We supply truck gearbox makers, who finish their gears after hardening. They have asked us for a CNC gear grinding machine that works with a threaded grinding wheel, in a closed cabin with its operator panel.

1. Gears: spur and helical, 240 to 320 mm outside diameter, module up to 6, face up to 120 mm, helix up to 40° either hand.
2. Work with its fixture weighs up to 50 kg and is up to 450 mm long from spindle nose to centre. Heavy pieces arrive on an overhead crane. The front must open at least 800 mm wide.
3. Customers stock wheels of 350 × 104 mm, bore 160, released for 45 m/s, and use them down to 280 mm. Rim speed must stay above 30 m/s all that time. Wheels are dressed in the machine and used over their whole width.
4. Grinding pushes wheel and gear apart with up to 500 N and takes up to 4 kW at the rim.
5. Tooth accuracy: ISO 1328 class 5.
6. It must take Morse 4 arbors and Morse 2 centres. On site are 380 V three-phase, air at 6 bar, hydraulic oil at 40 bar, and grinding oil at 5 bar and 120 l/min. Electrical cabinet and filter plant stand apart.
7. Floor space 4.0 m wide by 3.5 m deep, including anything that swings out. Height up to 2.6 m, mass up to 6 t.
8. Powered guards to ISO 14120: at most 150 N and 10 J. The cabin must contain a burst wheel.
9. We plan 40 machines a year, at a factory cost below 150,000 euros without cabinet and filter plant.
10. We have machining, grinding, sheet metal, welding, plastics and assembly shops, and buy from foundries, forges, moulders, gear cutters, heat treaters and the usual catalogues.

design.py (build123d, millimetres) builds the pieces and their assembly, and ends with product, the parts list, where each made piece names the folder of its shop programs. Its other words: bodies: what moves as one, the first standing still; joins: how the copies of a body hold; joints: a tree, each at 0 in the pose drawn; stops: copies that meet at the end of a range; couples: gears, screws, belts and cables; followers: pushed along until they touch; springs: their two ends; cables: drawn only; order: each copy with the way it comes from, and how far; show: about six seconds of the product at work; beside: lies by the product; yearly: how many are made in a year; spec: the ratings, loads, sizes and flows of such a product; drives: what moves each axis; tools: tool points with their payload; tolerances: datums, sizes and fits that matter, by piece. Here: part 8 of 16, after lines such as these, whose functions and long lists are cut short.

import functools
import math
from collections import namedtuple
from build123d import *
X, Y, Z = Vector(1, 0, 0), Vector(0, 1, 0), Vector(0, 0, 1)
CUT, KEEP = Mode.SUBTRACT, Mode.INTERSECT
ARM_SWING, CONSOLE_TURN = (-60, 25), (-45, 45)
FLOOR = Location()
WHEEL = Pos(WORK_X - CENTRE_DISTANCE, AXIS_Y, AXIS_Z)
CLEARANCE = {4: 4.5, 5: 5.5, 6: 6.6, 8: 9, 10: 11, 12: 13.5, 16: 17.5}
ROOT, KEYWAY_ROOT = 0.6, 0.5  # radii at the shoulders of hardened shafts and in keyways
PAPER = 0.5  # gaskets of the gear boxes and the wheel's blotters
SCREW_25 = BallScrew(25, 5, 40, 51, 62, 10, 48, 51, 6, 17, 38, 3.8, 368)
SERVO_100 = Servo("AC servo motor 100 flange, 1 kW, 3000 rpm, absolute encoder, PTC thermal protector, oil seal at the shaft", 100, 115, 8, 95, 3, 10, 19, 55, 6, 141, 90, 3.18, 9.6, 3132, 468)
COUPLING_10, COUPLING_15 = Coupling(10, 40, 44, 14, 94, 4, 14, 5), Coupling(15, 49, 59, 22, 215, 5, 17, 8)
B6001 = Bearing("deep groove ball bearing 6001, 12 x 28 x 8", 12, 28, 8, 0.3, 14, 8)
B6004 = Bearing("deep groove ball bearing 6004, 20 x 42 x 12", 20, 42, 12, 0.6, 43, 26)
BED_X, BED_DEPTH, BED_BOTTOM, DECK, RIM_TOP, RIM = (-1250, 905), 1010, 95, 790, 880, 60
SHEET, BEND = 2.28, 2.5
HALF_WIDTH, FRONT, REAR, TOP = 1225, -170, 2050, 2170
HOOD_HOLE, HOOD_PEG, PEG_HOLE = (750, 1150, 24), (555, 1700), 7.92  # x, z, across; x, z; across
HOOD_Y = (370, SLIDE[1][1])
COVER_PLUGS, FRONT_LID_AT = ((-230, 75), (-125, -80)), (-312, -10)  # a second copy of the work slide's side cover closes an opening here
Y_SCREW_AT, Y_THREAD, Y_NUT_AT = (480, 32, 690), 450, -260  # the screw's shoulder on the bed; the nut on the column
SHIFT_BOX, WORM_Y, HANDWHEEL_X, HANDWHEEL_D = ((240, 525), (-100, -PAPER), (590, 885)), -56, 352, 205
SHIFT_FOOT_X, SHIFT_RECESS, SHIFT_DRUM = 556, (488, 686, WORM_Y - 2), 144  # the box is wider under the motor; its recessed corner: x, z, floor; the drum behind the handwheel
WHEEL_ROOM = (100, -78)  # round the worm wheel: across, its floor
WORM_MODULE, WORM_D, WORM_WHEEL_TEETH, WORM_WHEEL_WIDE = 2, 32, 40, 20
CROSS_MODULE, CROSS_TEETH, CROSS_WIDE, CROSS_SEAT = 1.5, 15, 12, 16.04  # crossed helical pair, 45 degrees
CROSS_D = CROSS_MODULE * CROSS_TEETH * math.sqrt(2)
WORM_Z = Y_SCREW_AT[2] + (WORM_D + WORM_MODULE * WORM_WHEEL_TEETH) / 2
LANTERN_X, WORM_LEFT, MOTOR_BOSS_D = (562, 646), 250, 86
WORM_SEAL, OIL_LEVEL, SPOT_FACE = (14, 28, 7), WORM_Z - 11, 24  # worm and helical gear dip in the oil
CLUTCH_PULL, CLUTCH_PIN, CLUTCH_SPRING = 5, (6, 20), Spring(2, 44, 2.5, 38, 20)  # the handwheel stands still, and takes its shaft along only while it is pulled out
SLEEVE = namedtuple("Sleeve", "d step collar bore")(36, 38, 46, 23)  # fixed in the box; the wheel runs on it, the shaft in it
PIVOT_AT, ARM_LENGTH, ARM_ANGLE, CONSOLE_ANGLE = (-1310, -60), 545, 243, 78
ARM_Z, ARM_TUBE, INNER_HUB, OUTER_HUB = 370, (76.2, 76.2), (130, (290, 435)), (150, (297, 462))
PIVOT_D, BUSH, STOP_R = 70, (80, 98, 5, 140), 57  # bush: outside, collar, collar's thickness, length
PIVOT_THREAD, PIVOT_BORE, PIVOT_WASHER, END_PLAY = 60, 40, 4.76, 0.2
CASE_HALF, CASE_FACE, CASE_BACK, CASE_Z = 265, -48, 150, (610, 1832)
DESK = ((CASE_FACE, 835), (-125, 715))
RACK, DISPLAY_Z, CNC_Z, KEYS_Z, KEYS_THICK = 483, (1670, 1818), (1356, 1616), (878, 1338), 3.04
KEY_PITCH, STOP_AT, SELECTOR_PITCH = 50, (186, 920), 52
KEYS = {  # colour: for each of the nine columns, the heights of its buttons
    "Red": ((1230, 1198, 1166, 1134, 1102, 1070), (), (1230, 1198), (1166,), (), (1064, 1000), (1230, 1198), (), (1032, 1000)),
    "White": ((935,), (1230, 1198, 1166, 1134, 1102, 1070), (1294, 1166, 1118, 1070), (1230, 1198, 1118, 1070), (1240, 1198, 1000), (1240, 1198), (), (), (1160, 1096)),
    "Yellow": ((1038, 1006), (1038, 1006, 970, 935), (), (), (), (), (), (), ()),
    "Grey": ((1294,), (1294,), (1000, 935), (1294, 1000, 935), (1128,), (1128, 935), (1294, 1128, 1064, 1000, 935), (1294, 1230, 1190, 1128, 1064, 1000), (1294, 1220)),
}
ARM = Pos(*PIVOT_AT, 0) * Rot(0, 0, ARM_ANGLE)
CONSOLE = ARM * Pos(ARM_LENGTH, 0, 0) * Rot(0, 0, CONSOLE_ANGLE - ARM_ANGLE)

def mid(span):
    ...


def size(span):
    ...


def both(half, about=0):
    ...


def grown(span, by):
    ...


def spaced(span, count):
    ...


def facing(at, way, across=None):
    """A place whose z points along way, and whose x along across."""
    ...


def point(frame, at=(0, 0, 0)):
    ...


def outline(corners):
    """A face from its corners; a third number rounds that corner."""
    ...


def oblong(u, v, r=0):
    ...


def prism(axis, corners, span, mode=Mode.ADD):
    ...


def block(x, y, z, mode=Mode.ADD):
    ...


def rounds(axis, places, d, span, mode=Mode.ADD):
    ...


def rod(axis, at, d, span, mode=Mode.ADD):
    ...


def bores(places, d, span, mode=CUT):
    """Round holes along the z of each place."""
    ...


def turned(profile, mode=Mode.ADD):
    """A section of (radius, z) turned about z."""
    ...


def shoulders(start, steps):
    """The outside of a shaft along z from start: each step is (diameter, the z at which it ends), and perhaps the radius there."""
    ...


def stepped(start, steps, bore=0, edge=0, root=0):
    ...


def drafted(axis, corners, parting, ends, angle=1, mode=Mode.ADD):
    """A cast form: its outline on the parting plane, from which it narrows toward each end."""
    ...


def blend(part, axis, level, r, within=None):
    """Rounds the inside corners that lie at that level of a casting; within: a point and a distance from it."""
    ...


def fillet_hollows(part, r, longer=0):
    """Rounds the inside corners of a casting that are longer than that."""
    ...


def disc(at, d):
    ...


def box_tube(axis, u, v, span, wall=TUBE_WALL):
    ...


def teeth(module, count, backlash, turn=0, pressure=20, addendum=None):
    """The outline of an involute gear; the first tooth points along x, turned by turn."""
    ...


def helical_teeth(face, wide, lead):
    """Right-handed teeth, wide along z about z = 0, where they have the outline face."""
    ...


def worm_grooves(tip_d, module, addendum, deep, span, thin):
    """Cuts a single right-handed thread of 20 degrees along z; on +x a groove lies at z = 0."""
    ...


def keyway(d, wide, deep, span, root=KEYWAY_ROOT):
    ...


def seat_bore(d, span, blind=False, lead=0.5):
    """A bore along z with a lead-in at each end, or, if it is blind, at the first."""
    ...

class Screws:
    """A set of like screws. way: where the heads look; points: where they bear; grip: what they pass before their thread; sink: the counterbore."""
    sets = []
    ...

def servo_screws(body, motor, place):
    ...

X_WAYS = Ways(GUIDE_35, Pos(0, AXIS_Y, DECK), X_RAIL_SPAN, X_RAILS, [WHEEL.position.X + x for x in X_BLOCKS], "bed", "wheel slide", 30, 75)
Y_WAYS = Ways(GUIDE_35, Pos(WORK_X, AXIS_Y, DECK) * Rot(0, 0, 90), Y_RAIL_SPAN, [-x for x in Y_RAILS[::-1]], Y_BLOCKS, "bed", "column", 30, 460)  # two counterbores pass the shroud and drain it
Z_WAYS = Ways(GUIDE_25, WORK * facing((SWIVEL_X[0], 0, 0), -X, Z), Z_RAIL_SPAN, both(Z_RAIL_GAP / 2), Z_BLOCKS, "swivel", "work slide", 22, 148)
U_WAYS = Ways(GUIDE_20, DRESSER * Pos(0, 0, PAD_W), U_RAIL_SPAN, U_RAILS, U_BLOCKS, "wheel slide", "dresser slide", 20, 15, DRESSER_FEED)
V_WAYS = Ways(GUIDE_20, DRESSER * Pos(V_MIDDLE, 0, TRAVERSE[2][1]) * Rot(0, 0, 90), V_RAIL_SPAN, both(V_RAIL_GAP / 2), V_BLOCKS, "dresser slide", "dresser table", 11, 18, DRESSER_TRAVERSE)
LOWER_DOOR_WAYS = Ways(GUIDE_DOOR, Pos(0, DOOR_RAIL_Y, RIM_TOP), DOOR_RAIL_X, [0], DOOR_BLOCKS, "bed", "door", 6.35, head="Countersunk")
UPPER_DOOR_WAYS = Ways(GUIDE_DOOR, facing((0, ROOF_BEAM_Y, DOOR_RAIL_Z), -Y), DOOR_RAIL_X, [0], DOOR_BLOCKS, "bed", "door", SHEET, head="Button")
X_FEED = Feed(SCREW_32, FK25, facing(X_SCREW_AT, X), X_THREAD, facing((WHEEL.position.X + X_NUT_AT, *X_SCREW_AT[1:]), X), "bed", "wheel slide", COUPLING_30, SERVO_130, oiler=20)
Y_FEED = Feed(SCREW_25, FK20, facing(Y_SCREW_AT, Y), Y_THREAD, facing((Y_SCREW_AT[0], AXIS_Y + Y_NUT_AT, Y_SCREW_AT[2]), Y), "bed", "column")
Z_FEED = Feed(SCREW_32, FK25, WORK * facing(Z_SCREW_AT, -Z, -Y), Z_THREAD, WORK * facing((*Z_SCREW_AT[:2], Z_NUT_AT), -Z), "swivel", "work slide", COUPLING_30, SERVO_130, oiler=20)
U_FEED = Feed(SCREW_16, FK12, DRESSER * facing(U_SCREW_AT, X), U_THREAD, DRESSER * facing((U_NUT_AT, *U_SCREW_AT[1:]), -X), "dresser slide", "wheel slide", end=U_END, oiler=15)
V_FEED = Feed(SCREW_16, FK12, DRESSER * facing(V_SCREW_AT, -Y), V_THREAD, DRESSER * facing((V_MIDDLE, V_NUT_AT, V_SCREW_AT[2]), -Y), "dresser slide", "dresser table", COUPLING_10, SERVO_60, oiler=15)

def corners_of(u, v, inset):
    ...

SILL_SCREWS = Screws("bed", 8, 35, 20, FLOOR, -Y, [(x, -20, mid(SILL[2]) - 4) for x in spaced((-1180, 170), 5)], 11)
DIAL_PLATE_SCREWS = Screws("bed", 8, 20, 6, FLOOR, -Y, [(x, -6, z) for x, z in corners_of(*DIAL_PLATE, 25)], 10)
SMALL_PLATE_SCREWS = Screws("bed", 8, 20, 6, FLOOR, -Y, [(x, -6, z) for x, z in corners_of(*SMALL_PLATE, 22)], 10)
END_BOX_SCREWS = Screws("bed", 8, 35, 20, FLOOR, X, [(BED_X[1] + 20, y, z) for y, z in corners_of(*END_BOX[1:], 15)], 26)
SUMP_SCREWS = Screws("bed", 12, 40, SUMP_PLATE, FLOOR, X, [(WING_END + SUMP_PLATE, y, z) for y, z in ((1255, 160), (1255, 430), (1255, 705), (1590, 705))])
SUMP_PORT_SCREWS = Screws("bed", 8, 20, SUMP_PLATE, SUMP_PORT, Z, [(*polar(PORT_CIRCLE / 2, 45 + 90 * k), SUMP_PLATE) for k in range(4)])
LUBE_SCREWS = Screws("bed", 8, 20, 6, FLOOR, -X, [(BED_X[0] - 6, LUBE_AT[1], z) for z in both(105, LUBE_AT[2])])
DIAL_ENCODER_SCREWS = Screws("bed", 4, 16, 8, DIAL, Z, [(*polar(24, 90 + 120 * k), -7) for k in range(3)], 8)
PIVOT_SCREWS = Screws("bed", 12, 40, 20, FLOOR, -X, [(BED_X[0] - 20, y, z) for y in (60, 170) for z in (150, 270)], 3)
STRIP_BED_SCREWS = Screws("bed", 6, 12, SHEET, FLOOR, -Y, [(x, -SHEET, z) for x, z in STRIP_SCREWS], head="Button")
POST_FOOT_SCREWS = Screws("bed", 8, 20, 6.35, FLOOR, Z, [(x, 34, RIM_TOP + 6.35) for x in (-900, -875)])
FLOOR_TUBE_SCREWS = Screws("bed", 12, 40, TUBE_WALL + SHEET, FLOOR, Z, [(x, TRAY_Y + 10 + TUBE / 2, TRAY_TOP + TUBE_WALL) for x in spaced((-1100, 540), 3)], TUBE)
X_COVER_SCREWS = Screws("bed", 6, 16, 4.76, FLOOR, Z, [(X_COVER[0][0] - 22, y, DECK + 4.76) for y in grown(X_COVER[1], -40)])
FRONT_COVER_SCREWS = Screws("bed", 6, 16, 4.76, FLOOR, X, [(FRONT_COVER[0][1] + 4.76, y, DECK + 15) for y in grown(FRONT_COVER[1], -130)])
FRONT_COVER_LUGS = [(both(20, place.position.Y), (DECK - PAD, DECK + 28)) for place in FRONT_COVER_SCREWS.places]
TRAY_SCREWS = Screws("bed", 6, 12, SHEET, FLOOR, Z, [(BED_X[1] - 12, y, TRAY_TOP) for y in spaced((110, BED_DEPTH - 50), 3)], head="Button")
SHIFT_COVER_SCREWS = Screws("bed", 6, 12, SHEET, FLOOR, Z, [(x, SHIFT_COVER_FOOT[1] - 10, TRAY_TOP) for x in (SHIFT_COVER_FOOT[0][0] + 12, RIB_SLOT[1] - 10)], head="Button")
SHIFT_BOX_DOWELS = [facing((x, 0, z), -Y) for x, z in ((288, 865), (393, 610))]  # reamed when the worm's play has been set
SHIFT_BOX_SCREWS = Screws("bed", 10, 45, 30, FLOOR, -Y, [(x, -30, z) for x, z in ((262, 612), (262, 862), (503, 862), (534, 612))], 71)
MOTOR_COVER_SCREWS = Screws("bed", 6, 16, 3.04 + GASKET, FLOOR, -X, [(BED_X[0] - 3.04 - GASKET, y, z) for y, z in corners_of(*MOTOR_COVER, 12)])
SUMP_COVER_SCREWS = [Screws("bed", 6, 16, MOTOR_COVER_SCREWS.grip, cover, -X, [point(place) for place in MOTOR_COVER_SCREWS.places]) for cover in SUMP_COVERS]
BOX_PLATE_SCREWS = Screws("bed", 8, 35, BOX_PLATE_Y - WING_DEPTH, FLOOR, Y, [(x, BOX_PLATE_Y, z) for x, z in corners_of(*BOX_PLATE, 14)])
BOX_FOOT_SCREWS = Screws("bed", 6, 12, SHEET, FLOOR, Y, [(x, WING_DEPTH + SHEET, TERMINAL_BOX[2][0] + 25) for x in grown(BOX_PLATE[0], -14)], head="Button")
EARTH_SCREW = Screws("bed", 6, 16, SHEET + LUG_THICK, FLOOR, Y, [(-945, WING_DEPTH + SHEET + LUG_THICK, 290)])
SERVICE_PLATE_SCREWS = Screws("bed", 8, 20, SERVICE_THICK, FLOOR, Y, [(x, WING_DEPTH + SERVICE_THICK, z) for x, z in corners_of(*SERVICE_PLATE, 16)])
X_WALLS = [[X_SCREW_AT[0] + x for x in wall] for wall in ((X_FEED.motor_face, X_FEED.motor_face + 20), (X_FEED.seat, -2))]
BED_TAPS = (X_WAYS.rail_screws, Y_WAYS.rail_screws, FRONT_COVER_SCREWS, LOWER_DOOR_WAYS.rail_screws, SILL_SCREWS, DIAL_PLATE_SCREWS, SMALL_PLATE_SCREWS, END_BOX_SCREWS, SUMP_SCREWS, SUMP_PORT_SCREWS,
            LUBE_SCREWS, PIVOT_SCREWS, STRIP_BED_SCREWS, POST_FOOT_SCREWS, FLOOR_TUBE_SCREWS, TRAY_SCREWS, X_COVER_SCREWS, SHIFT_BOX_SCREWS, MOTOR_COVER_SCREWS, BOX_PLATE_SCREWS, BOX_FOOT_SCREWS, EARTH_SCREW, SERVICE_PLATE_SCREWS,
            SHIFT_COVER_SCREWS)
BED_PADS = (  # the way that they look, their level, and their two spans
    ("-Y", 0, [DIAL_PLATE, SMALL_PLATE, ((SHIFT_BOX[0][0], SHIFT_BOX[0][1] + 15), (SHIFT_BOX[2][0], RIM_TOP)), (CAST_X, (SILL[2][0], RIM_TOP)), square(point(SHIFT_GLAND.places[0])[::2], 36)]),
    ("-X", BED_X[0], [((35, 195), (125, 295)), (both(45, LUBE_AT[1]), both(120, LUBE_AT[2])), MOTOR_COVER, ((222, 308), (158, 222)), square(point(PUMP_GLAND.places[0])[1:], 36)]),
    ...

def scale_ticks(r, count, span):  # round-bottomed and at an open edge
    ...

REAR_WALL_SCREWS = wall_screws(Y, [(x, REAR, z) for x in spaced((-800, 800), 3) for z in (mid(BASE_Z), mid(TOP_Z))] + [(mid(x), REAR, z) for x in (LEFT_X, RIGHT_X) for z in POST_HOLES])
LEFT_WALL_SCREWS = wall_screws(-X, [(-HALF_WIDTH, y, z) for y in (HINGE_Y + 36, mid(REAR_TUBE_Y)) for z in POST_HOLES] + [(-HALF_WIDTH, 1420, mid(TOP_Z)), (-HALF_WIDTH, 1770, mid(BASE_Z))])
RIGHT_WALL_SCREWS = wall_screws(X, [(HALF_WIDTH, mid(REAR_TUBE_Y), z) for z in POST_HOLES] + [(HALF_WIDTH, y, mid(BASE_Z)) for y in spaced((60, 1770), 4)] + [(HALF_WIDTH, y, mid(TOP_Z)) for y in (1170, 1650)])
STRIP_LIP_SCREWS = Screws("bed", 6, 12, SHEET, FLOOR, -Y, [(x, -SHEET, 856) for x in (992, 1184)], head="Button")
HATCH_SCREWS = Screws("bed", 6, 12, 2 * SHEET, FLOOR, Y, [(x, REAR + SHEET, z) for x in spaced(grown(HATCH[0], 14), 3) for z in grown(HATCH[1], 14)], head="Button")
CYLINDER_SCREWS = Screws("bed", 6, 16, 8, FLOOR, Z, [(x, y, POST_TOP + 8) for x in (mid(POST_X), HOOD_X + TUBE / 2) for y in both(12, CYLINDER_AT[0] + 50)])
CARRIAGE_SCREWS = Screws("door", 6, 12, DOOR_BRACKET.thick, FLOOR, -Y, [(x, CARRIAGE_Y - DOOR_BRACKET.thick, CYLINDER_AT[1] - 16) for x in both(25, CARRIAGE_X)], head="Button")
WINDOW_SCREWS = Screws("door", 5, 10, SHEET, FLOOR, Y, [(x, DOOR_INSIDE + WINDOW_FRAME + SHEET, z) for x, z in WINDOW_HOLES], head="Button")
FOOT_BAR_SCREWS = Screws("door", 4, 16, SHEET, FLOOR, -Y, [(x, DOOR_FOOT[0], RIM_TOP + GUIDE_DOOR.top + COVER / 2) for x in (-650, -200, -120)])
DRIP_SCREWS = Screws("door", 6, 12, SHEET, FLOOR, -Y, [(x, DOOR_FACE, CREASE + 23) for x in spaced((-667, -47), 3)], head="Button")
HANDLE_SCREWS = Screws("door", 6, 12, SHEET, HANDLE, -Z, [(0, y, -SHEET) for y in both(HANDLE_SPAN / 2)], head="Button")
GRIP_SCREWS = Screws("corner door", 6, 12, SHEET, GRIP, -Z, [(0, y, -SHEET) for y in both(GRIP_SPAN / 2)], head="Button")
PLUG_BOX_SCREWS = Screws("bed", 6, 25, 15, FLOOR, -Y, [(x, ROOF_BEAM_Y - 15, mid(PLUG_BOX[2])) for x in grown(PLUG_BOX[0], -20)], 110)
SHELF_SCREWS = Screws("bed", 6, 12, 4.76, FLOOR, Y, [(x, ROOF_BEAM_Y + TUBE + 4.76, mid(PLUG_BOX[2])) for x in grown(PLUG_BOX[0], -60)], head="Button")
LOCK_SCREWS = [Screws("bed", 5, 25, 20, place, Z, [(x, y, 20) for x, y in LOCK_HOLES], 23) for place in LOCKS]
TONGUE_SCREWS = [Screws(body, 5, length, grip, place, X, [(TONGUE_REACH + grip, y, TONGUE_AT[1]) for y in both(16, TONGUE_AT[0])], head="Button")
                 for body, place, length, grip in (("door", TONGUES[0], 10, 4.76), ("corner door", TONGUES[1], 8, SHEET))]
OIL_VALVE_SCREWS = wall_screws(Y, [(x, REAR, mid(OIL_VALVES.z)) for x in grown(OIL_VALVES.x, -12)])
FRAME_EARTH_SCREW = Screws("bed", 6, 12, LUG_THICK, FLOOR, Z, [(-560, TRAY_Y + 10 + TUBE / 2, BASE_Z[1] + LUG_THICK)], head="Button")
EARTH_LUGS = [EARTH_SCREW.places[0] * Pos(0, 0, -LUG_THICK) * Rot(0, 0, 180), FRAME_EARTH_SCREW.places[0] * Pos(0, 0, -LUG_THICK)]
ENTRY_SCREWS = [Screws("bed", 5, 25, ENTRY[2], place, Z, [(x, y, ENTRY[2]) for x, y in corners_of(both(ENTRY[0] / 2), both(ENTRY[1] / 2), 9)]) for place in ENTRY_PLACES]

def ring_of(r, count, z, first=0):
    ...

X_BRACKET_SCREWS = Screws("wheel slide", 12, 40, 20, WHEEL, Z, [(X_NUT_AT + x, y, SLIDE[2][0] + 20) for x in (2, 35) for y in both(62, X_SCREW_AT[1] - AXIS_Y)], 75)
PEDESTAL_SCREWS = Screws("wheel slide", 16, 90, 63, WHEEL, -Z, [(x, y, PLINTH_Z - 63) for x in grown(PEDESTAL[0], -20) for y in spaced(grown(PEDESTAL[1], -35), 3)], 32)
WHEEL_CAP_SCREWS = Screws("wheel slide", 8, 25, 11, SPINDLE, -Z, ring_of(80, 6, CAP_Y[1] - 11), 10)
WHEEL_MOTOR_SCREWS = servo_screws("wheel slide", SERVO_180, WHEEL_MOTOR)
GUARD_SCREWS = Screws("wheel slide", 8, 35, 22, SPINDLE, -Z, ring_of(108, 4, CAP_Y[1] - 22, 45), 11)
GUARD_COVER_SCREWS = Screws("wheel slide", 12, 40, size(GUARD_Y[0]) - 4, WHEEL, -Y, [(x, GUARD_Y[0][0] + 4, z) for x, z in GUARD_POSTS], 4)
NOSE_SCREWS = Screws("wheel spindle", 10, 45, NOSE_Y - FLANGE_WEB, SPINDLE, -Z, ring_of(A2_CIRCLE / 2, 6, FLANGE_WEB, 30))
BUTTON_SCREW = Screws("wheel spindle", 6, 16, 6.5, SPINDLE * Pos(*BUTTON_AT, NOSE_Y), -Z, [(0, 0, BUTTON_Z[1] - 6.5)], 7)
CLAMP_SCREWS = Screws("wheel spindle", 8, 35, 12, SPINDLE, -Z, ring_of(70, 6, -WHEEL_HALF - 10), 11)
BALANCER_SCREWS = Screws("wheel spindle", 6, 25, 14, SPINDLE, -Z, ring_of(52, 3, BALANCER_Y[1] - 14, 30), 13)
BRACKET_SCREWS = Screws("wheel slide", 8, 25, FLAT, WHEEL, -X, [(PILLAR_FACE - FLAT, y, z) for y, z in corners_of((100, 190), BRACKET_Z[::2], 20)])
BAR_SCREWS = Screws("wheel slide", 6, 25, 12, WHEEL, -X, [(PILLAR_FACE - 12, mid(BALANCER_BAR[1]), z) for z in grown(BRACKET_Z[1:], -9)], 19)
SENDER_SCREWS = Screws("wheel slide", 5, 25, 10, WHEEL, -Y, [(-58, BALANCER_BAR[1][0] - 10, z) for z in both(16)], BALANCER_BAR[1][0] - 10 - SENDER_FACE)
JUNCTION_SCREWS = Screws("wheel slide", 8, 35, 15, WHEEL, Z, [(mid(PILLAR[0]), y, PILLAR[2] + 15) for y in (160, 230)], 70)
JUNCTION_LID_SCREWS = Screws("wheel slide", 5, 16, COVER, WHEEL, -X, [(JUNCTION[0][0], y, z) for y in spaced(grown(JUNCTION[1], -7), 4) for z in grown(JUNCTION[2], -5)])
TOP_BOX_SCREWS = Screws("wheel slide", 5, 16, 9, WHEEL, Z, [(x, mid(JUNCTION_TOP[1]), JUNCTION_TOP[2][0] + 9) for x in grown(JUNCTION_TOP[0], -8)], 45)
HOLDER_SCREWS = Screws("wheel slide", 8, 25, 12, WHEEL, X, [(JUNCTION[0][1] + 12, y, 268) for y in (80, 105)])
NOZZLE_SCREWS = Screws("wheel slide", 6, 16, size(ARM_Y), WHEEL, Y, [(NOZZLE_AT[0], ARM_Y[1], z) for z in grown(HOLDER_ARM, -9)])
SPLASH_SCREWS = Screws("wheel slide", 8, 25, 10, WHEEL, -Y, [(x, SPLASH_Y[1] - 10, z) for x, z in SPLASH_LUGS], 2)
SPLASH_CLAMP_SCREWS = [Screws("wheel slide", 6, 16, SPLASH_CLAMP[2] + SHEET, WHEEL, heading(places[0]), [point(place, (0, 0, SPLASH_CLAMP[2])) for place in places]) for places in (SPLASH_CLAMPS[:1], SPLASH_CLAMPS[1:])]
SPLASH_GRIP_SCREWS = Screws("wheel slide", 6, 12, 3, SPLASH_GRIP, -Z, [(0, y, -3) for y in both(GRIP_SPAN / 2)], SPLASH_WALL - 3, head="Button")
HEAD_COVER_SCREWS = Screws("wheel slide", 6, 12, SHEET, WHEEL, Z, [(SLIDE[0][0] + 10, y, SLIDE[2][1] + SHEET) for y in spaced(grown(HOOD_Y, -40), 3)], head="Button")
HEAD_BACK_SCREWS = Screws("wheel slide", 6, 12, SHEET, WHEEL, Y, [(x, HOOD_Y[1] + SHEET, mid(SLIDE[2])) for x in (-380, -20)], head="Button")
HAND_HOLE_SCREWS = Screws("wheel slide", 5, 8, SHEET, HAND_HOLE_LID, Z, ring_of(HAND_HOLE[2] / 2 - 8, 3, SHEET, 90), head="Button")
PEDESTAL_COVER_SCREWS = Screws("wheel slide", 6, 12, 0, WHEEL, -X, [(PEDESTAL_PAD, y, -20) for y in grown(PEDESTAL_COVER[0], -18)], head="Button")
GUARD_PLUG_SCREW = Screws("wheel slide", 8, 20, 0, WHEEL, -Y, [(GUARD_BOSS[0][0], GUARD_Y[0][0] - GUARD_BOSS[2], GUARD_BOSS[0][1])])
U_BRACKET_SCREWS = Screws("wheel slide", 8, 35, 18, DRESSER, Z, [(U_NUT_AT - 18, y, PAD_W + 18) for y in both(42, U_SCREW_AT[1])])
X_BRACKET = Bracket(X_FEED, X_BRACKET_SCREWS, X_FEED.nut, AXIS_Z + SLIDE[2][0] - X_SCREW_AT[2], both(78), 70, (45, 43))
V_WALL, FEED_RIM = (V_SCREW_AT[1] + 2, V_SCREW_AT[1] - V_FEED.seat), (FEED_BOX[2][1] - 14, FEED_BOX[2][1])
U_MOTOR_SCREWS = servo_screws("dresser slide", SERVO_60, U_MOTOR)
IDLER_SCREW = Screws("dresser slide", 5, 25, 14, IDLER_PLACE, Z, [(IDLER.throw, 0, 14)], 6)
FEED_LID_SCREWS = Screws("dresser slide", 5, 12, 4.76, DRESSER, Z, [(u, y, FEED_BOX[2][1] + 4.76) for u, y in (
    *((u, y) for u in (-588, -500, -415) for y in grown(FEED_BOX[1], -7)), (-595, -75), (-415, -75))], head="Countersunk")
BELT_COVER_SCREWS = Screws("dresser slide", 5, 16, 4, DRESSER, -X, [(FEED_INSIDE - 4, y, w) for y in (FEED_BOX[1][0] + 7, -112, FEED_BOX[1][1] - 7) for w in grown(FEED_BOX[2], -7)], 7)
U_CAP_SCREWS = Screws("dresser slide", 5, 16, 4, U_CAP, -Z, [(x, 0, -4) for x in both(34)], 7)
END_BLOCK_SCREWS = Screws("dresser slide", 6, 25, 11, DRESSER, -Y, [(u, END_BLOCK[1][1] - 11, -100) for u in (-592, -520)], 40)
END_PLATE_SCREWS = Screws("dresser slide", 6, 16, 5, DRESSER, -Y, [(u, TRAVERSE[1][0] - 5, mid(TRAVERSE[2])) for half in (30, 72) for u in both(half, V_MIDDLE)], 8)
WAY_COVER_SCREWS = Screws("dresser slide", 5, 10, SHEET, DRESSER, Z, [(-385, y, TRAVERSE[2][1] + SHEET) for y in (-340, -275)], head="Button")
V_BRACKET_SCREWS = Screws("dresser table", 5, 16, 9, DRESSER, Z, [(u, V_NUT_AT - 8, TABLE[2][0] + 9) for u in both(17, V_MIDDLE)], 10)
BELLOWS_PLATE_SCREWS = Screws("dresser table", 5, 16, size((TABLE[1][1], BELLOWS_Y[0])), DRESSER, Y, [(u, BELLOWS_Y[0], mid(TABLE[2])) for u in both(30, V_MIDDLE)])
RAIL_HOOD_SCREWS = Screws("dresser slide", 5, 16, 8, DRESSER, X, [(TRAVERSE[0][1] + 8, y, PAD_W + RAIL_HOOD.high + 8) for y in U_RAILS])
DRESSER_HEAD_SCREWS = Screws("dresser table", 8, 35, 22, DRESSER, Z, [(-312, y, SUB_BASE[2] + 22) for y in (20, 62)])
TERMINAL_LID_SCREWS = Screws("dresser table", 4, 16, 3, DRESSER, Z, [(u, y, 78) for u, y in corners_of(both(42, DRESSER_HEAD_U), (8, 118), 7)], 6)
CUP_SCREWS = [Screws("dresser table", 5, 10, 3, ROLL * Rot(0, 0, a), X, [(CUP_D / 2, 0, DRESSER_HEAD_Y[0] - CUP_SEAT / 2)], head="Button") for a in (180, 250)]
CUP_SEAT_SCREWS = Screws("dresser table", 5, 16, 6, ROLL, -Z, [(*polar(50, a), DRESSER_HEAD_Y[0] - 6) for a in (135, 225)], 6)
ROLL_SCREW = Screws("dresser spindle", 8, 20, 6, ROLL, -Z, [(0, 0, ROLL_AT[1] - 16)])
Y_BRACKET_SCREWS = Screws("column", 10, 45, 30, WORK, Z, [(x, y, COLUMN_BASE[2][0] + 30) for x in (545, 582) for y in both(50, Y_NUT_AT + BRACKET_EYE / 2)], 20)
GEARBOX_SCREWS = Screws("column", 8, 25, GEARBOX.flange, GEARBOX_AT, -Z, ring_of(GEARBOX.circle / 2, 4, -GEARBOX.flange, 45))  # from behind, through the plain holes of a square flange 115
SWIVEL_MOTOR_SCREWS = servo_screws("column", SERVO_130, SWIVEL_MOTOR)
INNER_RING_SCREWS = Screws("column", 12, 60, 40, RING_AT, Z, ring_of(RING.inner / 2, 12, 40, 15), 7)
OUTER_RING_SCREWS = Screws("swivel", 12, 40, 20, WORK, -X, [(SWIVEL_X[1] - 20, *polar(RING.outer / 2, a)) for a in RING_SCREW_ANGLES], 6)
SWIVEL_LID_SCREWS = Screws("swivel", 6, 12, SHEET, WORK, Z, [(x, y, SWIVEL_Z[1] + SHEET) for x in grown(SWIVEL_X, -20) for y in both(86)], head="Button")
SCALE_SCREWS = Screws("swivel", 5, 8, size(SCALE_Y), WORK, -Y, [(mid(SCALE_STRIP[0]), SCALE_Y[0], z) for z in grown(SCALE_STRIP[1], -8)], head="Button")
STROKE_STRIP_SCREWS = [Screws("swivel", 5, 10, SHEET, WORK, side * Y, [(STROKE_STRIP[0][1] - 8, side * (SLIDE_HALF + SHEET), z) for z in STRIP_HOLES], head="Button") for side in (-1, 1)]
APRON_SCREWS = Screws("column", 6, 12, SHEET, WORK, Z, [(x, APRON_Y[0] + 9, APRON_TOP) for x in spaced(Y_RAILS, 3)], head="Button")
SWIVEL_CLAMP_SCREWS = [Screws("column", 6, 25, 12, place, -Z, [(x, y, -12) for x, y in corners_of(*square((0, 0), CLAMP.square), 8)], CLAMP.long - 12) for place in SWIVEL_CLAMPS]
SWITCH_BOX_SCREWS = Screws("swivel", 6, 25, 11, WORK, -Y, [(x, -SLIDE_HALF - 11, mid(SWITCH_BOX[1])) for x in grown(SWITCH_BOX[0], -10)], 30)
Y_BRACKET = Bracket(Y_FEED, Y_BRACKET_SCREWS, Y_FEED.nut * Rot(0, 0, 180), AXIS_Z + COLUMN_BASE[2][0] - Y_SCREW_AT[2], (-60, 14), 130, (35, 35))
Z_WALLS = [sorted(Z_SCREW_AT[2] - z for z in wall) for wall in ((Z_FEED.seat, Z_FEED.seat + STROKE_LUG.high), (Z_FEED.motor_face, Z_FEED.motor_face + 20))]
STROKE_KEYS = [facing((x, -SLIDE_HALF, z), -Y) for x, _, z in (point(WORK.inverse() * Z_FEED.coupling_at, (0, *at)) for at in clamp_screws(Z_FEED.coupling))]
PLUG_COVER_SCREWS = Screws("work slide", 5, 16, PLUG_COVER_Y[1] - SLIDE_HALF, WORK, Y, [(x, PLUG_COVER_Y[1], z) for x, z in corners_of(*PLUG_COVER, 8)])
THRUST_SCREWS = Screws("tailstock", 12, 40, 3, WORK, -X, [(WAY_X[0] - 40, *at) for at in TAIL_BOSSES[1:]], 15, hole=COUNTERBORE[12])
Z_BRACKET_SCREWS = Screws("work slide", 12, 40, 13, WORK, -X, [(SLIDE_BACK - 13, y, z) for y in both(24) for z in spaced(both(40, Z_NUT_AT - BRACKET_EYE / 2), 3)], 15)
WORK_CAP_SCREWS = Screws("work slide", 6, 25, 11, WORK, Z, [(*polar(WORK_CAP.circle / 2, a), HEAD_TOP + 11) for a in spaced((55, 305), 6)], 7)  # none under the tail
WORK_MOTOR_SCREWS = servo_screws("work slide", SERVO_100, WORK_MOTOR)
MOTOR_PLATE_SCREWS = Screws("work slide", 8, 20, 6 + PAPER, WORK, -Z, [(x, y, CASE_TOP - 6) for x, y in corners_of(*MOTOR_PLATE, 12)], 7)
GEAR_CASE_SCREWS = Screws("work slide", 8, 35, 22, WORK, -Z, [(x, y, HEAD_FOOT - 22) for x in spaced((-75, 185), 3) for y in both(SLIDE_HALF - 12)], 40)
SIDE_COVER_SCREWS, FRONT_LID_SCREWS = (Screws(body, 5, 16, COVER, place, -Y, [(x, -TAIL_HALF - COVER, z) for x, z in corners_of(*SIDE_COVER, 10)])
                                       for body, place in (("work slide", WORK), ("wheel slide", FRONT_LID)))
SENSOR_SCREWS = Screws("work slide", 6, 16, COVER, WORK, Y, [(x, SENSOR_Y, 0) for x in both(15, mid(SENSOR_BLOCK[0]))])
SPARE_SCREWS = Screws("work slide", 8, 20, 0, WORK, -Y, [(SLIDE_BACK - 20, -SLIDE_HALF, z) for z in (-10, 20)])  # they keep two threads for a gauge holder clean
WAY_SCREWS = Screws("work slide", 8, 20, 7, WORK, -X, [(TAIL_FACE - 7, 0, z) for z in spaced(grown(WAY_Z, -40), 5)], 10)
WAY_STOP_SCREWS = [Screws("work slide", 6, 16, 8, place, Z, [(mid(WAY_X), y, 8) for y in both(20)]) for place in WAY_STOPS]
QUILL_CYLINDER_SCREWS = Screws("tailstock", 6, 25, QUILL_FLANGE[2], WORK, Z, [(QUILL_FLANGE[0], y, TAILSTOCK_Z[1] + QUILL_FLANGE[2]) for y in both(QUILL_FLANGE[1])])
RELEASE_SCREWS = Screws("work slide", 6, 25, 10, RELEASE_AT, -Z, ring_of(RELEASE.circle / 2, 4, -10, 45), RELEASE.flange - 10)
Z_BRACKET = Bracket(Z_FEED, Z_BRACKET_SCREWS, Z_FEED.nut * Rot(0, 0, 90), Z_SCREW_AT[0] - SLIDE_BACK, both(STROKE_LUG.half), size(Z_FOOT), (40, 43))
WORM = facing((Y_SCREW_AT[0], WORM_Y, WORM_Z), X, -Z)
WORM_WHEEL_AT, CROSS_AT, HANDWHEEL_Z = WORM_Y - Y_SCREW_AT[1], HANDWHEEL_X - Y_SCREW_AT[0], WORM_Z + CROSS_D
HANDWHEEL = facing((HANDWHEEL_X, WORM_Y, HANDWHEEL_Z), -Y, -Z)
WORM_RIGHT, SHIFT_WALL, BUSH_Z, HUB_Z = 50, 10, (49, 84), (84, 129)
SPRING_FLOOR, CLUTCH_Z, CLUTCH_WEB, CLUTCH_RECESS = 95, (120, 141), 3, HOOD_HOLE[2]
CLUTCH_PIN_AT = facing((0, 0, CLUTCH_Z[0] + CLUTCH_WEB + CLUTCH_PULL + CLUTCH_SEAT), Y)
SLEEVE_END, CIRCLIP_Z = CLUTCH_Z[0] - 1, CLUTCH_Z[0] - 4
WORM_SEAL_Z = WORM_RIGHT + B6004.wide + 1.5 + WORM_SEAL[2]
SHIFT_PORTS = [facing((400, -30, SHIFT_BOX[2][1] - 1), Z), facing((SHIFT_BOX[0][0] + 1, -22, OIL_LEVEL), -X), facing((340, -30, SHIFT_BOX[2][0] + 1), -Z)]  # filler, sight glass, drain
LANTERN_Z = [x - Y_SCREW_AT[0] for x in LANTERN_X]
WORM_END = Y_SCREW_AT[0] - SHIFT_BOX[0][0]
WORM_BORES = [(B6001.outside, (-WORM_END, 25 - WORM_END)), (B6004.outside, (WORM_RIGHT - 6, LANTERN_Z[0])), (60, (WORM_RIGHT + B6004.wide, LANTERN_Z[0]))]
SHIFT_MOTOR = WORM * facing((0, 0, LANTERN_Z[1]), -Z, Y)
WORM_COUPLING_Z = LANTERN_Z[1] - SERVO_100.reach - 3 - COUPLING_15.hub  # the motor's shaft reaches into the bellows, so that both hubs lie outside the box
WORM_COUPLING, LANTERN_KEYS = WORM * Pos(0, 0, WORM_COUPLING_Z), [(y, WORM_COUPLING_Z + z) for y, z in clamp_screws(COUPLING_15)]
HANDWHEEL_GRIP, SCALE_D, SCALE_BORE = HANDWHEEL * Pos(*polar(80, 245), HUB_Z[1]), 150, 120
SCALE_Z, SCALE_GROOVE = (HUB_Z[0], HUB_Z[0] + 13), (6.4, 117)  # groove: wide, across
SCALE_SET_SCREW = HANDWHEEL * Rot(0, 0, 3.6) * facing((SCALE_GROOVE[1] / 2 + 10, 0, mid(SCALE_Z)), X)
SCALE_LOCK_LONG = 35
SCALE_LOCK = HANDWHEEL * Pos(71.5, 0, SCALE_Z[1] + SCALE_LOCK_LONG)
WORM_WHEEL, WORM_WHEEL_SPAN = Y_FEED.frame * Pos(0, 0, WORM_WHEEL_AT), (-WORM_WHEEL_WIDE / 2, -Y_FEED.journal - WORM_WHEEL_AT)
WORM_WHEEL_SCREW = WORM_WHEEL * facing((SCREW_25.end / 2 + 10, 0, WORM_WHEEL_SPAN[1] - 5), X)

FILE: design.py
LANTERN_SCREWS = Screws("bed", 5, 25, 10, WORM, Z, ring_of(36, 4, LANTERN_Z[0] + 10), 70)
SHIFT_MOTOR_SCREWS = servo_screws("bed", SERVO_100, SHIFT_MOTOR)
CLUTCH_SCREWS = Screws("handwheel", 4, 16, 8, HANDWHEEL, Z, ring_of(28.5, 3, CLUTCH_Z[0] + 8), 14)
BLANKING_PLUGS = [facing((HOOD_HOLE[0], FRONT, HOOD_HOLE[1]), -Y), *(WHEEL * facing((x, HOOD_Y[0], z), -Y) for x, z in COVER_PLUGS), HANDWHEEL * Pos(0, 0, CLUTCH_Z[1])]


def shift_box_outline():
    (left, right), _, (low, top) = SHIFT_BOX
    return [(left, low, 30), (SHIFT_FOOT_X, low, 30), (SHIFT_FOOT_X, 672, 20), (right + 15, 692, 20), (right + 15, 805, 20), (right, 825, 20), (right, top, 25), (left, top, 25)]


def shift_box_room():
    """The cored room, with notches for the bosses of screws and dowels and for the worm's left bearing."""
    (left, right), (low, top), boss = grown(SHIFT_BOX[0], -SHIFT_WALL), grown((SHIFT_BOX[2][0], RIM_TOP), -SHIFT_WALL), 30
    bottom = [(left, low + boss, 6), (left + boss, low + boss, 16), (left + boss, low, 6), (376, low, 6), (376, low + boss - 6, 14), (410, low + boss - 6, 14), (410, low, 6),
              (right, low, 6), (right, low + boss, 16), (SHIFT_FOOT_X - SHIFT_WALL, low + boss, 6), (SHIFT_FOOT_X - SHIFT_WALL, 668, 10), (right + 16, 688, 20)]
    upper = [(right + 16, 790, 10), (right, 810, 10), (right, top - boss, 6), (right - boss, top - boss, 16), (right - boss, top, 6), (305, top, 6), (305, top - boss, 16), (left, top - boss, 6)]
    seat = [(left, WORM_Z + 34, 10), (left + 10, WORM_Z + 22, 10), (left + 10, WORM_Z - 22, 10), (left, WORM_Z - 34, 10)]
    return bottom + upper + seat


def shift_recess(wall=0):
    """The lower right corner, which stands back from the box's face; with a wall, what it takes from the room."""
    (x, z, floor), far = SHIFT_RECESS, 200
    with BuildPart(mode=Mode.PRIVATE) as recess:
        drafted("Y", oblong((x - wall, x + far), (z - far, z + wall), 12 + wall), SHIFT_BOX[1][0] - 1, [floor + wall], 2)
        drafted("Y", disc(Y_SCREW_AT[::2], WHEEL_ROOM[0] + 16 - 2 * wall), floor + wall, [WHEEL_ROOM[1] - 8 + wall], 2, CUT)
    return recess.part


def shift_box_casting(stock=0):
    y, hub, face = SHIFT_BOX[1], (HANDWHEEL_X, HANDWHEEL_Z), WORM_Y - BUSH_Z[1]
    boss = [(0, 20), (30, 20), (MOTOR_BOSS_D / 2, 42, 20), (MOTOR_BOSS_D / 2, LANTERN_Z[0] + 0.6 * stock), (0, LANTERN_Z[0] + stock)]
    with BuildPart(mode=Mode.PRIVATE) as room:
        drafted("Y", shift_box_room(), y[1], [y[0] + SHIFT_WALL], 1.2)
        blend(room, "Y", y[0] + SHIFT_WALL, 3)
        if stock:
            prism("Y", shift_box_room(), (y[1], y[1] + stock))
        add(shift_recess(8), mode=CUT)
        drafted("Y", disc(hub, SHIFT_DRUM - 2 * SHIFT_WALL), y[0] + SHIFT_WALL, [face + 14], 2)
        drafted("Y", disc(hub, 52), face + 14, [WORM_Y - BUSH_Z[0]], 2, CUT)
        blend(room, "Y", face + 14, 5)
    with BuildPart(mode=Mode.PRIVATE) as box:
        drafted("Y", shift_box_outline(), WORM_Y, (y[0], y[1] + stock))
        fillet(box.edges().group_by(Axis.Y)[0], 8)
        drafted("Y", disc(hub, SHIFT_DRUM), y[0], [face + 2], 2)
        fillet(box.edges().group_by(Axis.Y)[0], 5)
        fillet_hollows(box, 5)
        drafted("Y", disc(hub, 71), face + 2, [face - stock], 5)
        add(shift_recess(), mode=CUT)
        revolve(WORM * (Plane.XZ * outline(boss)), Axis(WORM))
        add(room.part, mode=CUT)
    return box.part


def make_shift_box():
    with BuildPart() as box:
        add(shift_box_casting())
        for d, span in WORM_BORES:
            bores([WORM], d, span)
        bores([HANDWHEEL], SLEEVE.d, BUSH_Z)
        bores(SHIFT_PORTS[:1], 10, (-22, 0))
        bores(SHIFT_PORTS[1:], 16, (-22, 0))
        bores(SHIFT_PORTS, SPOT_FACE, (0, 2))
        bores(SHIFT_BOX_DOWELS, 10.02, (0, 30))
        bores(SHIFT_BOX_DOWELS, 12, (30, -SHIFT_BOX[1][0]))
        SHIFT_BOX_SCREWS.clear()
        LANTERN_SCREWS.tap(FLOOR)
    return box.part


def make_shift_box_gasket():
    span = (SHIFT_BOX[1][1], 0)
    with BuildPart() as gasket:
        prism("Y", [(x, min(z, RIM_TOP), r) for x, z, r in shift_box_outline()], span)
        prism("Y", shift_box_room(), span, CUT)
        bores(SHIFT_BOX_DOWELS, CLEARANCE[10], (0, PAPER))
        SHIFT_BOX_SCREWS.clear()
    return gasket.part


def make_worm_plug():  # it closes the left bearing's seat, which is bored from that side
    with BuildPart() as plug:
        stepped(0.5 - WORM_END, [(B6001.outside + 0.05, WORM_LEFT - Y_SCREW_AT[0])], edge=0.5)
        rod("Z", (0, 0), 22, both(2, WORM_LEFT - Y_SCREW_AT[0]), CUT)
    return plug.part


def worm_blank():
    left = WORM_LEFT - Y_SCREW_AT[0]
    with BuildPart(mode=Mode.PRIVATE) as blank:
        stepped(left, [(B6001.bore, left + B6001.wide, 0), (15, CROSS_AT - CROSS_WIDE / 2), (CROSS_SEAT, CROSS_AT + CROSS_WIDE / 2), (19, -18), (WORM_D + 2 * WORM_MODULE, 18),
                       (25, WORM_RIGHT), (B6004.bore, WORM_RIGHT + B6004.wide), (14, WORM_COUPLING_Z + COUPLING_15.hub)], edge=0.5, root=ROOT)
    return blank.part


def make_worm_shaft():
    with BuildPart() as shaft:
        add(worm_blank())
        worm_grooves(WORM_D + 2 * WORM_MODULE, WORM_MODULE, WORM_MODULE, 2.25 * WORM_MODULE, both(18), 0.1)
    return shaft.part


def make_worm_wheel():
    d, span = WORM_MODULE * WORM_WHEEL_TEETH, WORM_WHEEL_SPAN
    with BuildPart() as wheel:
        add(helical_teeth(teeth(WORM_MODULE, WORM_WHEEL_TEETH, 0.1), WORM_WHEEL_WIDE, math.pi * d * WORM_D / WORM_MODULE))
        rod("Z", (0, 0), 36, span)
        seat_bore(SCREW_25.end - 0.04, span)
        keyway(SCREW_25.end, 5, 2.3, span)
        bores([WORM_WHEEL.inverse() * WORM_WHEEL_SCREW], 6, (-11, 0))
    return wheel.part


@functools.cache
def make_helical_gear():
    pressure = math.degrees(math.atan(math.tan(math.radians(20)) * math.sqrt(2)))
    with BuildPart() as gear:
        add(helical_teeth(teeth(CROSS_D / CROSS_TEETH, CROSS_TEETH, 0.15, 0, pressure, CROSS_MODULE), CROSS_WIDE, math.pi * CROSS_D))
        seat_bore(16, both(CROSS_WIDE / 2), lead=0.8)
    return gear.part


def make_lantern():  # its spigot and foot go in with flange sealant
    (foot, top), lip, half = LANTERN_Z, WORM_RIGHT + B6004.wide, both(SERVO_100.square / 2)
    with BuildPart() as lantern:
        stepped(lip + 0.2, [(59.8, foot), (90, top)], 22, 0.5)
        prism("Z", oblong(half, half, 6), (top - 12, top))
        for d, span in ((36, (lip, lip + 1.5)), (WORM_SEAL[1], (lip, WORM_SEAL_Z)), (53, (WORM_SEAL_Z + 2, top))):
            rod("Z", (0, 0), d, span, CUT)
        rod("Z", (0, 0), SERVO_100.spigot, (top - 4, top), CUT)
        for d, floor in ((12, 0), (16, 36)):  # from below, a key hole with its spot face under each clamp screw
            rounds("X", LANTERN_KEYS, d, (floor, 50), CUT)
        LANTERN_SCREWS.clear()
        SHIFT_MOTOR_SCREWS.tap(WORM)
    return lantern.part


def make_handwheel_bush():  # its step ends the wheel's pull, and its collar takes the spring
    foot, d = BUSH_Z[0], SLEEVE.d
    with BuildPart() as bush:
        stepped(foot, [(d + 0.04, SPRING_FLOOR + CLUTCH_PULL), (SLEEVE.step, SPRING_FLOOR + CLUTCH_SPRING.fitted), (SLEEVE.collar - 0.08, SLEEVE_END)], SLEEVE.bore, 0.3)
        for span in ((foot, foot + B6001.wide), (CIRCLIP_Z - B6001.wide, SLEEVE_END)):
            rod("Z", (0, 0), B6001.outside, span, CUT)
    return bush.part


def make_handwheel_shaft():
    d = B6001.bore
    with BuildPart() as shaft:
        stepped(-CROSS_WIDE / 2, [(CROSS_SEAT, CROSS_WIDE / 2), (20, BUSH_Z[0] - 4), (16, BUSH_Z[0]), (d, CLUTCH_Z[1] - 5.5)], edge=0.5)
        turned(oblong((d / 2 - 0.25, d), (CIRCLIP_Z, CIRCLIP_Z + 1.1)), CUT)  # DIN 471
        bores([CLUTCH_PIN_AT], CLUTCH_PIN[0] - 0.02, both(d))
    return shaft.part


def make_circlip():  # DIN 471 12 x 1
    with BuildPart() as clip:
        rod("Z", (0.4, 0), 15, (0, 1))
        rounds("Z", [(-7.2, y) for y in both(2.4)], 3.6, (0, 1))
        rod("Z", (0, 0), B6001.bore - 0.5, (0, 1), CUT)
        rounds("Z", [(-7.2, y) for y in both(2.4)], 1.7, (0, 1), CUT)
        block((-10, 0), both(0.5), (0, 1), CUT)
    return clip.part

def handwheel_section(stock=0):
    r, (back, front), face = HANDWHEEL_D / 2, HUB_Z, CLUTCH_Z[0]
    bore = [(34, face + stock), (0, face + stock), (0, back - stock)] if stock else shoulders(back, [(SLEEVE.d + 0.1, SPRING_FLOOR), (SLEEVE.collar, face)])[::-1]
    seat = SCALE_BORE / 2 - 0.05
    pad = [(seat + stock * 1.2, back + 14 - stock, 3), (77, back + 14 - stock)] if stock else [(seat, back + 14)]
    return [(seat - 1 + stock, back - stock), (seat + stock, back + 1), *pad, (78, back + 14), (r - 10, back + 16, 10), (r, back + 26, 10), (r - 0.5, front, 11),
            (r - 32, front, 6), (r - 42, front - 12, 10), (40, front - 12, 3), (35, face), *bore]


def make_handwheel():
    with BuildPart() as wheel:
        turned(handwheel_section())
        CLUTCH_SCREWS.tap()
        turned(oblong((SCALE_GROOVE[1] / 2, SCALE_BORE / 2), both(SCALE_GROOVE[0] / 2, mid(SCALE_Z))), CUT)
        bores([HANDWHEEL.inverse() * HANDWHEEL_GRIP], 8, (-17, 1))
        bores([HANDWHEEL.inverse() * SCALE_LOCK], 8, (-SCALE_LOCK_LONG, 0))
    return wheel.part


def make_handwheel_scale():  # its set screw runs in the wheel's groove; it is turned to zero and locked by the knurled screw
    with BuildPart() as ring:
        stepped(SCALE_Z[0], [(SCALE_D, SCALE_Z[1])], SCALE_BORE, 0.5)
        scale_ticks(SCALE_D / 2, 50, (SCALE_Z[0], SCALE_Z[0] + 6))
        bores([HANDWHEEL.inverse() * SCALE_SET_SCREW], 6, (-11, 7))
    return ring.part


def make_knurled_screw():  # DIN 464 M8
    with BuildPart() as screw:
        stepped(-SCALE_LOCK_LONG, [(8, 0), (16, 12), (30, 18)], edge=0.8)
    return screw.part


def clutch_slot():
    return oblong(both(CLUTCH_PIN[0] / 2 + 0.1), both(CLUTCH_PIN[1] / 2 + 1.5), 2)


def make_handwheel_washer():  # the shaft's pin runs free in its recess; pulled out, the slot in its web takes the pin as an overload detent
    with BuildPart() as washer:
        stepped(CLUTCH_Z[0], [(70, CLUTCH_Z[1])], B6001.bore + 1, 0.5)
        rod("Z", (0, 0), CLUTCH_RECESS, (CLUTCH_Z[0] + CLUTCH_WEB, CLUTCH_Z[1]), CUT)
        prism("Z", clutch_slot(), CLUTCH_Z, CUT)
        CLUTCH_SCREWS.clear()
    return washer.part


# ================================================================ console and its arm
CASE_SHEET, BEZEL = 3.04, 10
PIVOT_SEAT, NECK_FOOT = INNER_HUB[1][0] - BUSH[2], OUTER_HUB[1][1] + BUSH[2]
NECK, NECK_WALL, NECK_BOSS, PIVOT_FOOT, PIVOT_WEB = (both(140), (-80, 120)), 8, 50, 190, (198, 254)
CASE_LINE = [(CASE_BACK, CASE_Z[0] + 32), (CASE_BACK, CASE_Z[0]), (DESK[1][0], CASE_Z[0]), DESK[1], DESK[0], (CASE_FACE, CASE_Z[1]), (CASE_BACK, CASE_Z[1]), (CASE_BACK, CASE_Z[1] - 32)]
DESK_FACE = CONSOLE * facing((0, *(mid(pair) for pair in zip(*DESK))), (0, DESK[1][1] - DESK[0][1], DESK[0][0] - DESK[1][0]))
KEY_FACE, GRAB_Z, GRAB_HALF = CASE_FACE - KEYS_THICK, 660, 235
BUTTONS = {colour: [CONSOLE * facing(((k - 4) * KEY_PITCH, KEY_FACE, z), -Y) for k, column in enumerate(columns) for z in column] for colour, columns in KEYS.items()}
ALL_BUTTONS = [place for places in BUTTONS.values() for place in places]
SELECTORS = [DESK_FACE * Pos((k - 4) * SELECTOR_PITCH, 0, SHEET) for k in range(9)]
STOP_BUTTON = CONSOLE * facing((STOP_AT[0], KEY_FACE - 1.52, STOP_AT[1]), -Y)
BUTTON_NUTS = [place * facing((0, 0, -KEYS_THICK), -Z) for place in ALL_BUTTONS]
SELECTOR_NUTS = [*(place * facing((0, 0, -SHEET - CASE_SHEET), -Z) for place in SELECTORS), STOP_BUTTON * facing((0, 0, -1.52 - KEYS_THICK), -Z)]
BUSHES = [ARM * Pos(0, 0, PIVOT_SEAT), ARM * facing((ARM_LENGTH, 0, NECK_FOOT), -Z)]
PIVOT_WASHERS = [ARM * Pos(0, 0, INNER_HUB[1][1] + END_PLAY), CONSOLE * facing((0, 0, OUTER_HUB[1][0] - END_PLAY), -Z)]
PIVOT_NUTS, CONSOLE_PIN = [place * Pos(0, 0, PIVOT_WASHER) for place in PIVOT_WASHERS], CONSOLE * facing((0, 0, NECK_FOOT), -Z)
STOP_PINS = [ARM * Pos(STOP_R, 0, PIVOT_SEAT - 15), ARM * facing((ARM_LENGTH + STOP_R, 0, NECK_FOOT + 15), -Z)]


def rack_screws(z, length, grip, head="Cap"):
    return Screws("console", 5, length, grip, CONSOLE, -Y, [(x, CASE_FACE - grip, z) for x, z in corners_of(both(RACK / 2), z, 9)], head=head)


DISPLAY_SCREWS, CNC_SCREWS, KEY_PLATE_SCREWS = rack_screws(DISPLAY_Z, 16, BEZEL), rack_screws(CNC_Z, 16, BEZEL), rack_screws(KEYS_Z, 10, KEYS_THICK, "Button")
NECK_SCREWS = Screws("console", 8, 20, CASE_SHEET, CONSOLE, Z, [(x, y, CASE_Z[0] + CASE_SHEET) for x, y in corners_of(*NECK, 16)])
CASE_BACK_SCREWS = Screws("console", 5, 10, SHEET, CONSOLE, Y, [(x, CASE_BACK + SHEET, z) for x in spaced(both(CASE_HALF - 30), 3) for z in grown(CASE_Z, -18)], head="Button")
GRAB_SCREWS = Screws("console", 8, 20, CASE_SHEET, CONSOLE, Y, [(x, DESK[1][0] + CASE_SHEET, GRAB_Z) for x in both(GRAB_HALF)])


def pivot_bracket_casting(stock=0):
    (x, y), face, web = PIVOT_AT, BED_X[0], PIVOT_WEB
    with BuildPart(mode=Mode.PRIVATE) as bracket:
        drafted("Z", oblong((face - 23, face + stock + 2), (40, 190), 3), mid(web), (135, PIVOT_SEAT + stock))
        drafted("Z", [(face - 8, 52), (face - 8, 165), (x - 45, y + 20), (x + 35, y)], mid(web), web, 2)
        drafted("Z", disc(PIVOT_AT, INNER_HUB[0] + 11), mid(web), (PIVOT_FOOT, PIVOT_SEAT + stock))
        fillet_hollows(bracket, 3)
        if not stock:
            block((face, face + 5), (30, 200), (100, 300), CUT)
    return bracket.part


def make_pivot_bracket():
    with BuildPart() as bracket:
        add(pivot_bracket_casting())
        rod("Z", PIVOT_AT, PIVOT_D - 0.07, (PIVOT_FOOT, PIVOT_SEAT), CUT)
        bores(STOP_PINS[:1], 9.98, (-4, 15))
        PIVOT_SCREWS.clear()
    return bracket.part


def pivot_pin(start, seat, shoulder, *head):
    """A hollow pin along z: pressed in as far as seat, then the journal, and beyond the shoulder the thread for its nut."""
    relief = shoulder + 4
    stepped(start, [*head, (PIVOT_D, seat), (PIVOT_D - 0.04, shoulder), (PIVOT_THREAD - 3, relief), (PIVOT_THREAD, relief + 20)], PIVOT_BORE, 1)


def make_pivot_pin():
    with BuildPart() as pin:
        pivot_pin(PIVOT_FOOT, PIVOT_SEAT, INNER_HUB[1][1] + END_PLAY)
    return pin.part


def make_console_pin():  # it hangs from the neck; its z points down
    with BuildPart() as pin:
        pivot_pin(-NECK_BOSS - 6, 0, NECK_FOOT - OUTER_HUB[1][0] + END_PLAY, (PIVOT_D + 12, -NECK_BOSS))
    return pin.part


@functools.cache
def make_pivot_washer():
    with BuildPart() as washer:
        stepped(0, [(BUSH[1], PIVOT_WASHER)], PIVOT_THREAD + 0.5)
    return washer.part


@functools.cache
def make_pivot_bush():
    outside, collar, thick, long = BUSH
    with BuildPart() as bush:
        stepped(0, [(collar, thick), (outside + 0.08, long)], PIVOT_D + 0.08, 1)
    return bush.part


def arm_hub(hub, angles, groove_z):
    with BuildPart() as part:
        stepped(hub[1][0], [(hub[0], hub[1][1])], BUSH[0], 1)
        with BuildSketch(Plane.XY.offset(groove_z)):
            with BuildLine(mode=Mode.PRIVATE):
                path = CenterArc((0, 0), STOP_R, angles[0], size(angles))
            SlotArc(path, 10.04)  # the stop pin runs in it
        extrude(amount=11, mode=CUT)
        rod("X", (0, ARM_Z), 12, sorted((hub[0] * (1 if hub is INNER_HUB else -1), 0)), CUT)  # vents the tube while it is welded
    return part.part


def make_inner_hub():
    return arm_hub(INNER_HUB, (-ARM_SWING[1], -ARM_SWING[0]), INNER_HUB[1][0])


def make_outer_hub():
    return arm_hub(OUTER_HUB, CONSOLE_TURN, OUTER_HUB[1][1] - 11)


def make_arm_tube():
    with BuildPart() as tube:
        box_tube("X", both(ARM_TUBE[0] / 2), both(ARM_TUBE[1] / 2, ARM_Z), (0, ARM_LENGTH), 4.763)
        for x, (d, z) in ((0, INNER_HUB), (ARM_LENGTH, OUTER_HUB)):
            rod("Z", (x, 0), d, z, CUT)
    return tube.part


def console_neck_casting(stock=0):
    top, floor, cut = CASE_Z[0], NECK_FOOT + 4, 28
    (left, right), (front, back) = (grown(span, -NECK_WALL) for span in NECK)
    room = [(left, front + cut), (left + cut, front), (right - cut, front), (right, front + cut), (right, back - cut), (right - cut, back), (left + cut, back), (left, back - cut)]
    with BuildPart(mode=Mode.PRIVATE) as neck:
        drafted("Z", oblong(*NECK, 16), top, [floor, top + stock][:1 + bool(stock)], 1.1)
        fillet(neck.edges().group_by(Axis.Z)[0], 6)
        drafted("Z", [(*corner, 12) for corner in room], top + stock, [floor + 12], 1.1, CUT)  # the corners are solid, for the screws
        blend(neck, "Z", floor + 12, 5)
        drafted("Z", disc((0, 0), PIVOT_D + 32), floor + 6, [NECK_FOOT + NECK_BOSS + stock], 2)
        drafted("Z", disc((0, 0), OUTER_HUB[0] - 8), floor + 6, [NECK_FOOT - stock], 2)
        drafted("Z", disc(point(CONSOLE.inverse() * STOP_PINS[1])[:2], 24), floor + 6, [NECK_FOOT + 28], 2)
        fillet_hollows(neck, 3)
    return neck.part


def make_console_neck():
    with BuildPart() as neck:
        add(console_neck_casting())
        rod("Z", (0, 0), PIVOT_D - 0.06, (NECK_FOOT, CASE_Z[0]), CUT)
        bores([CONSOLE.inverse() * STOP_PINS[1]], 9.98, (-4, 15))
        NECK_SCREWS.tap()
    return neck.part
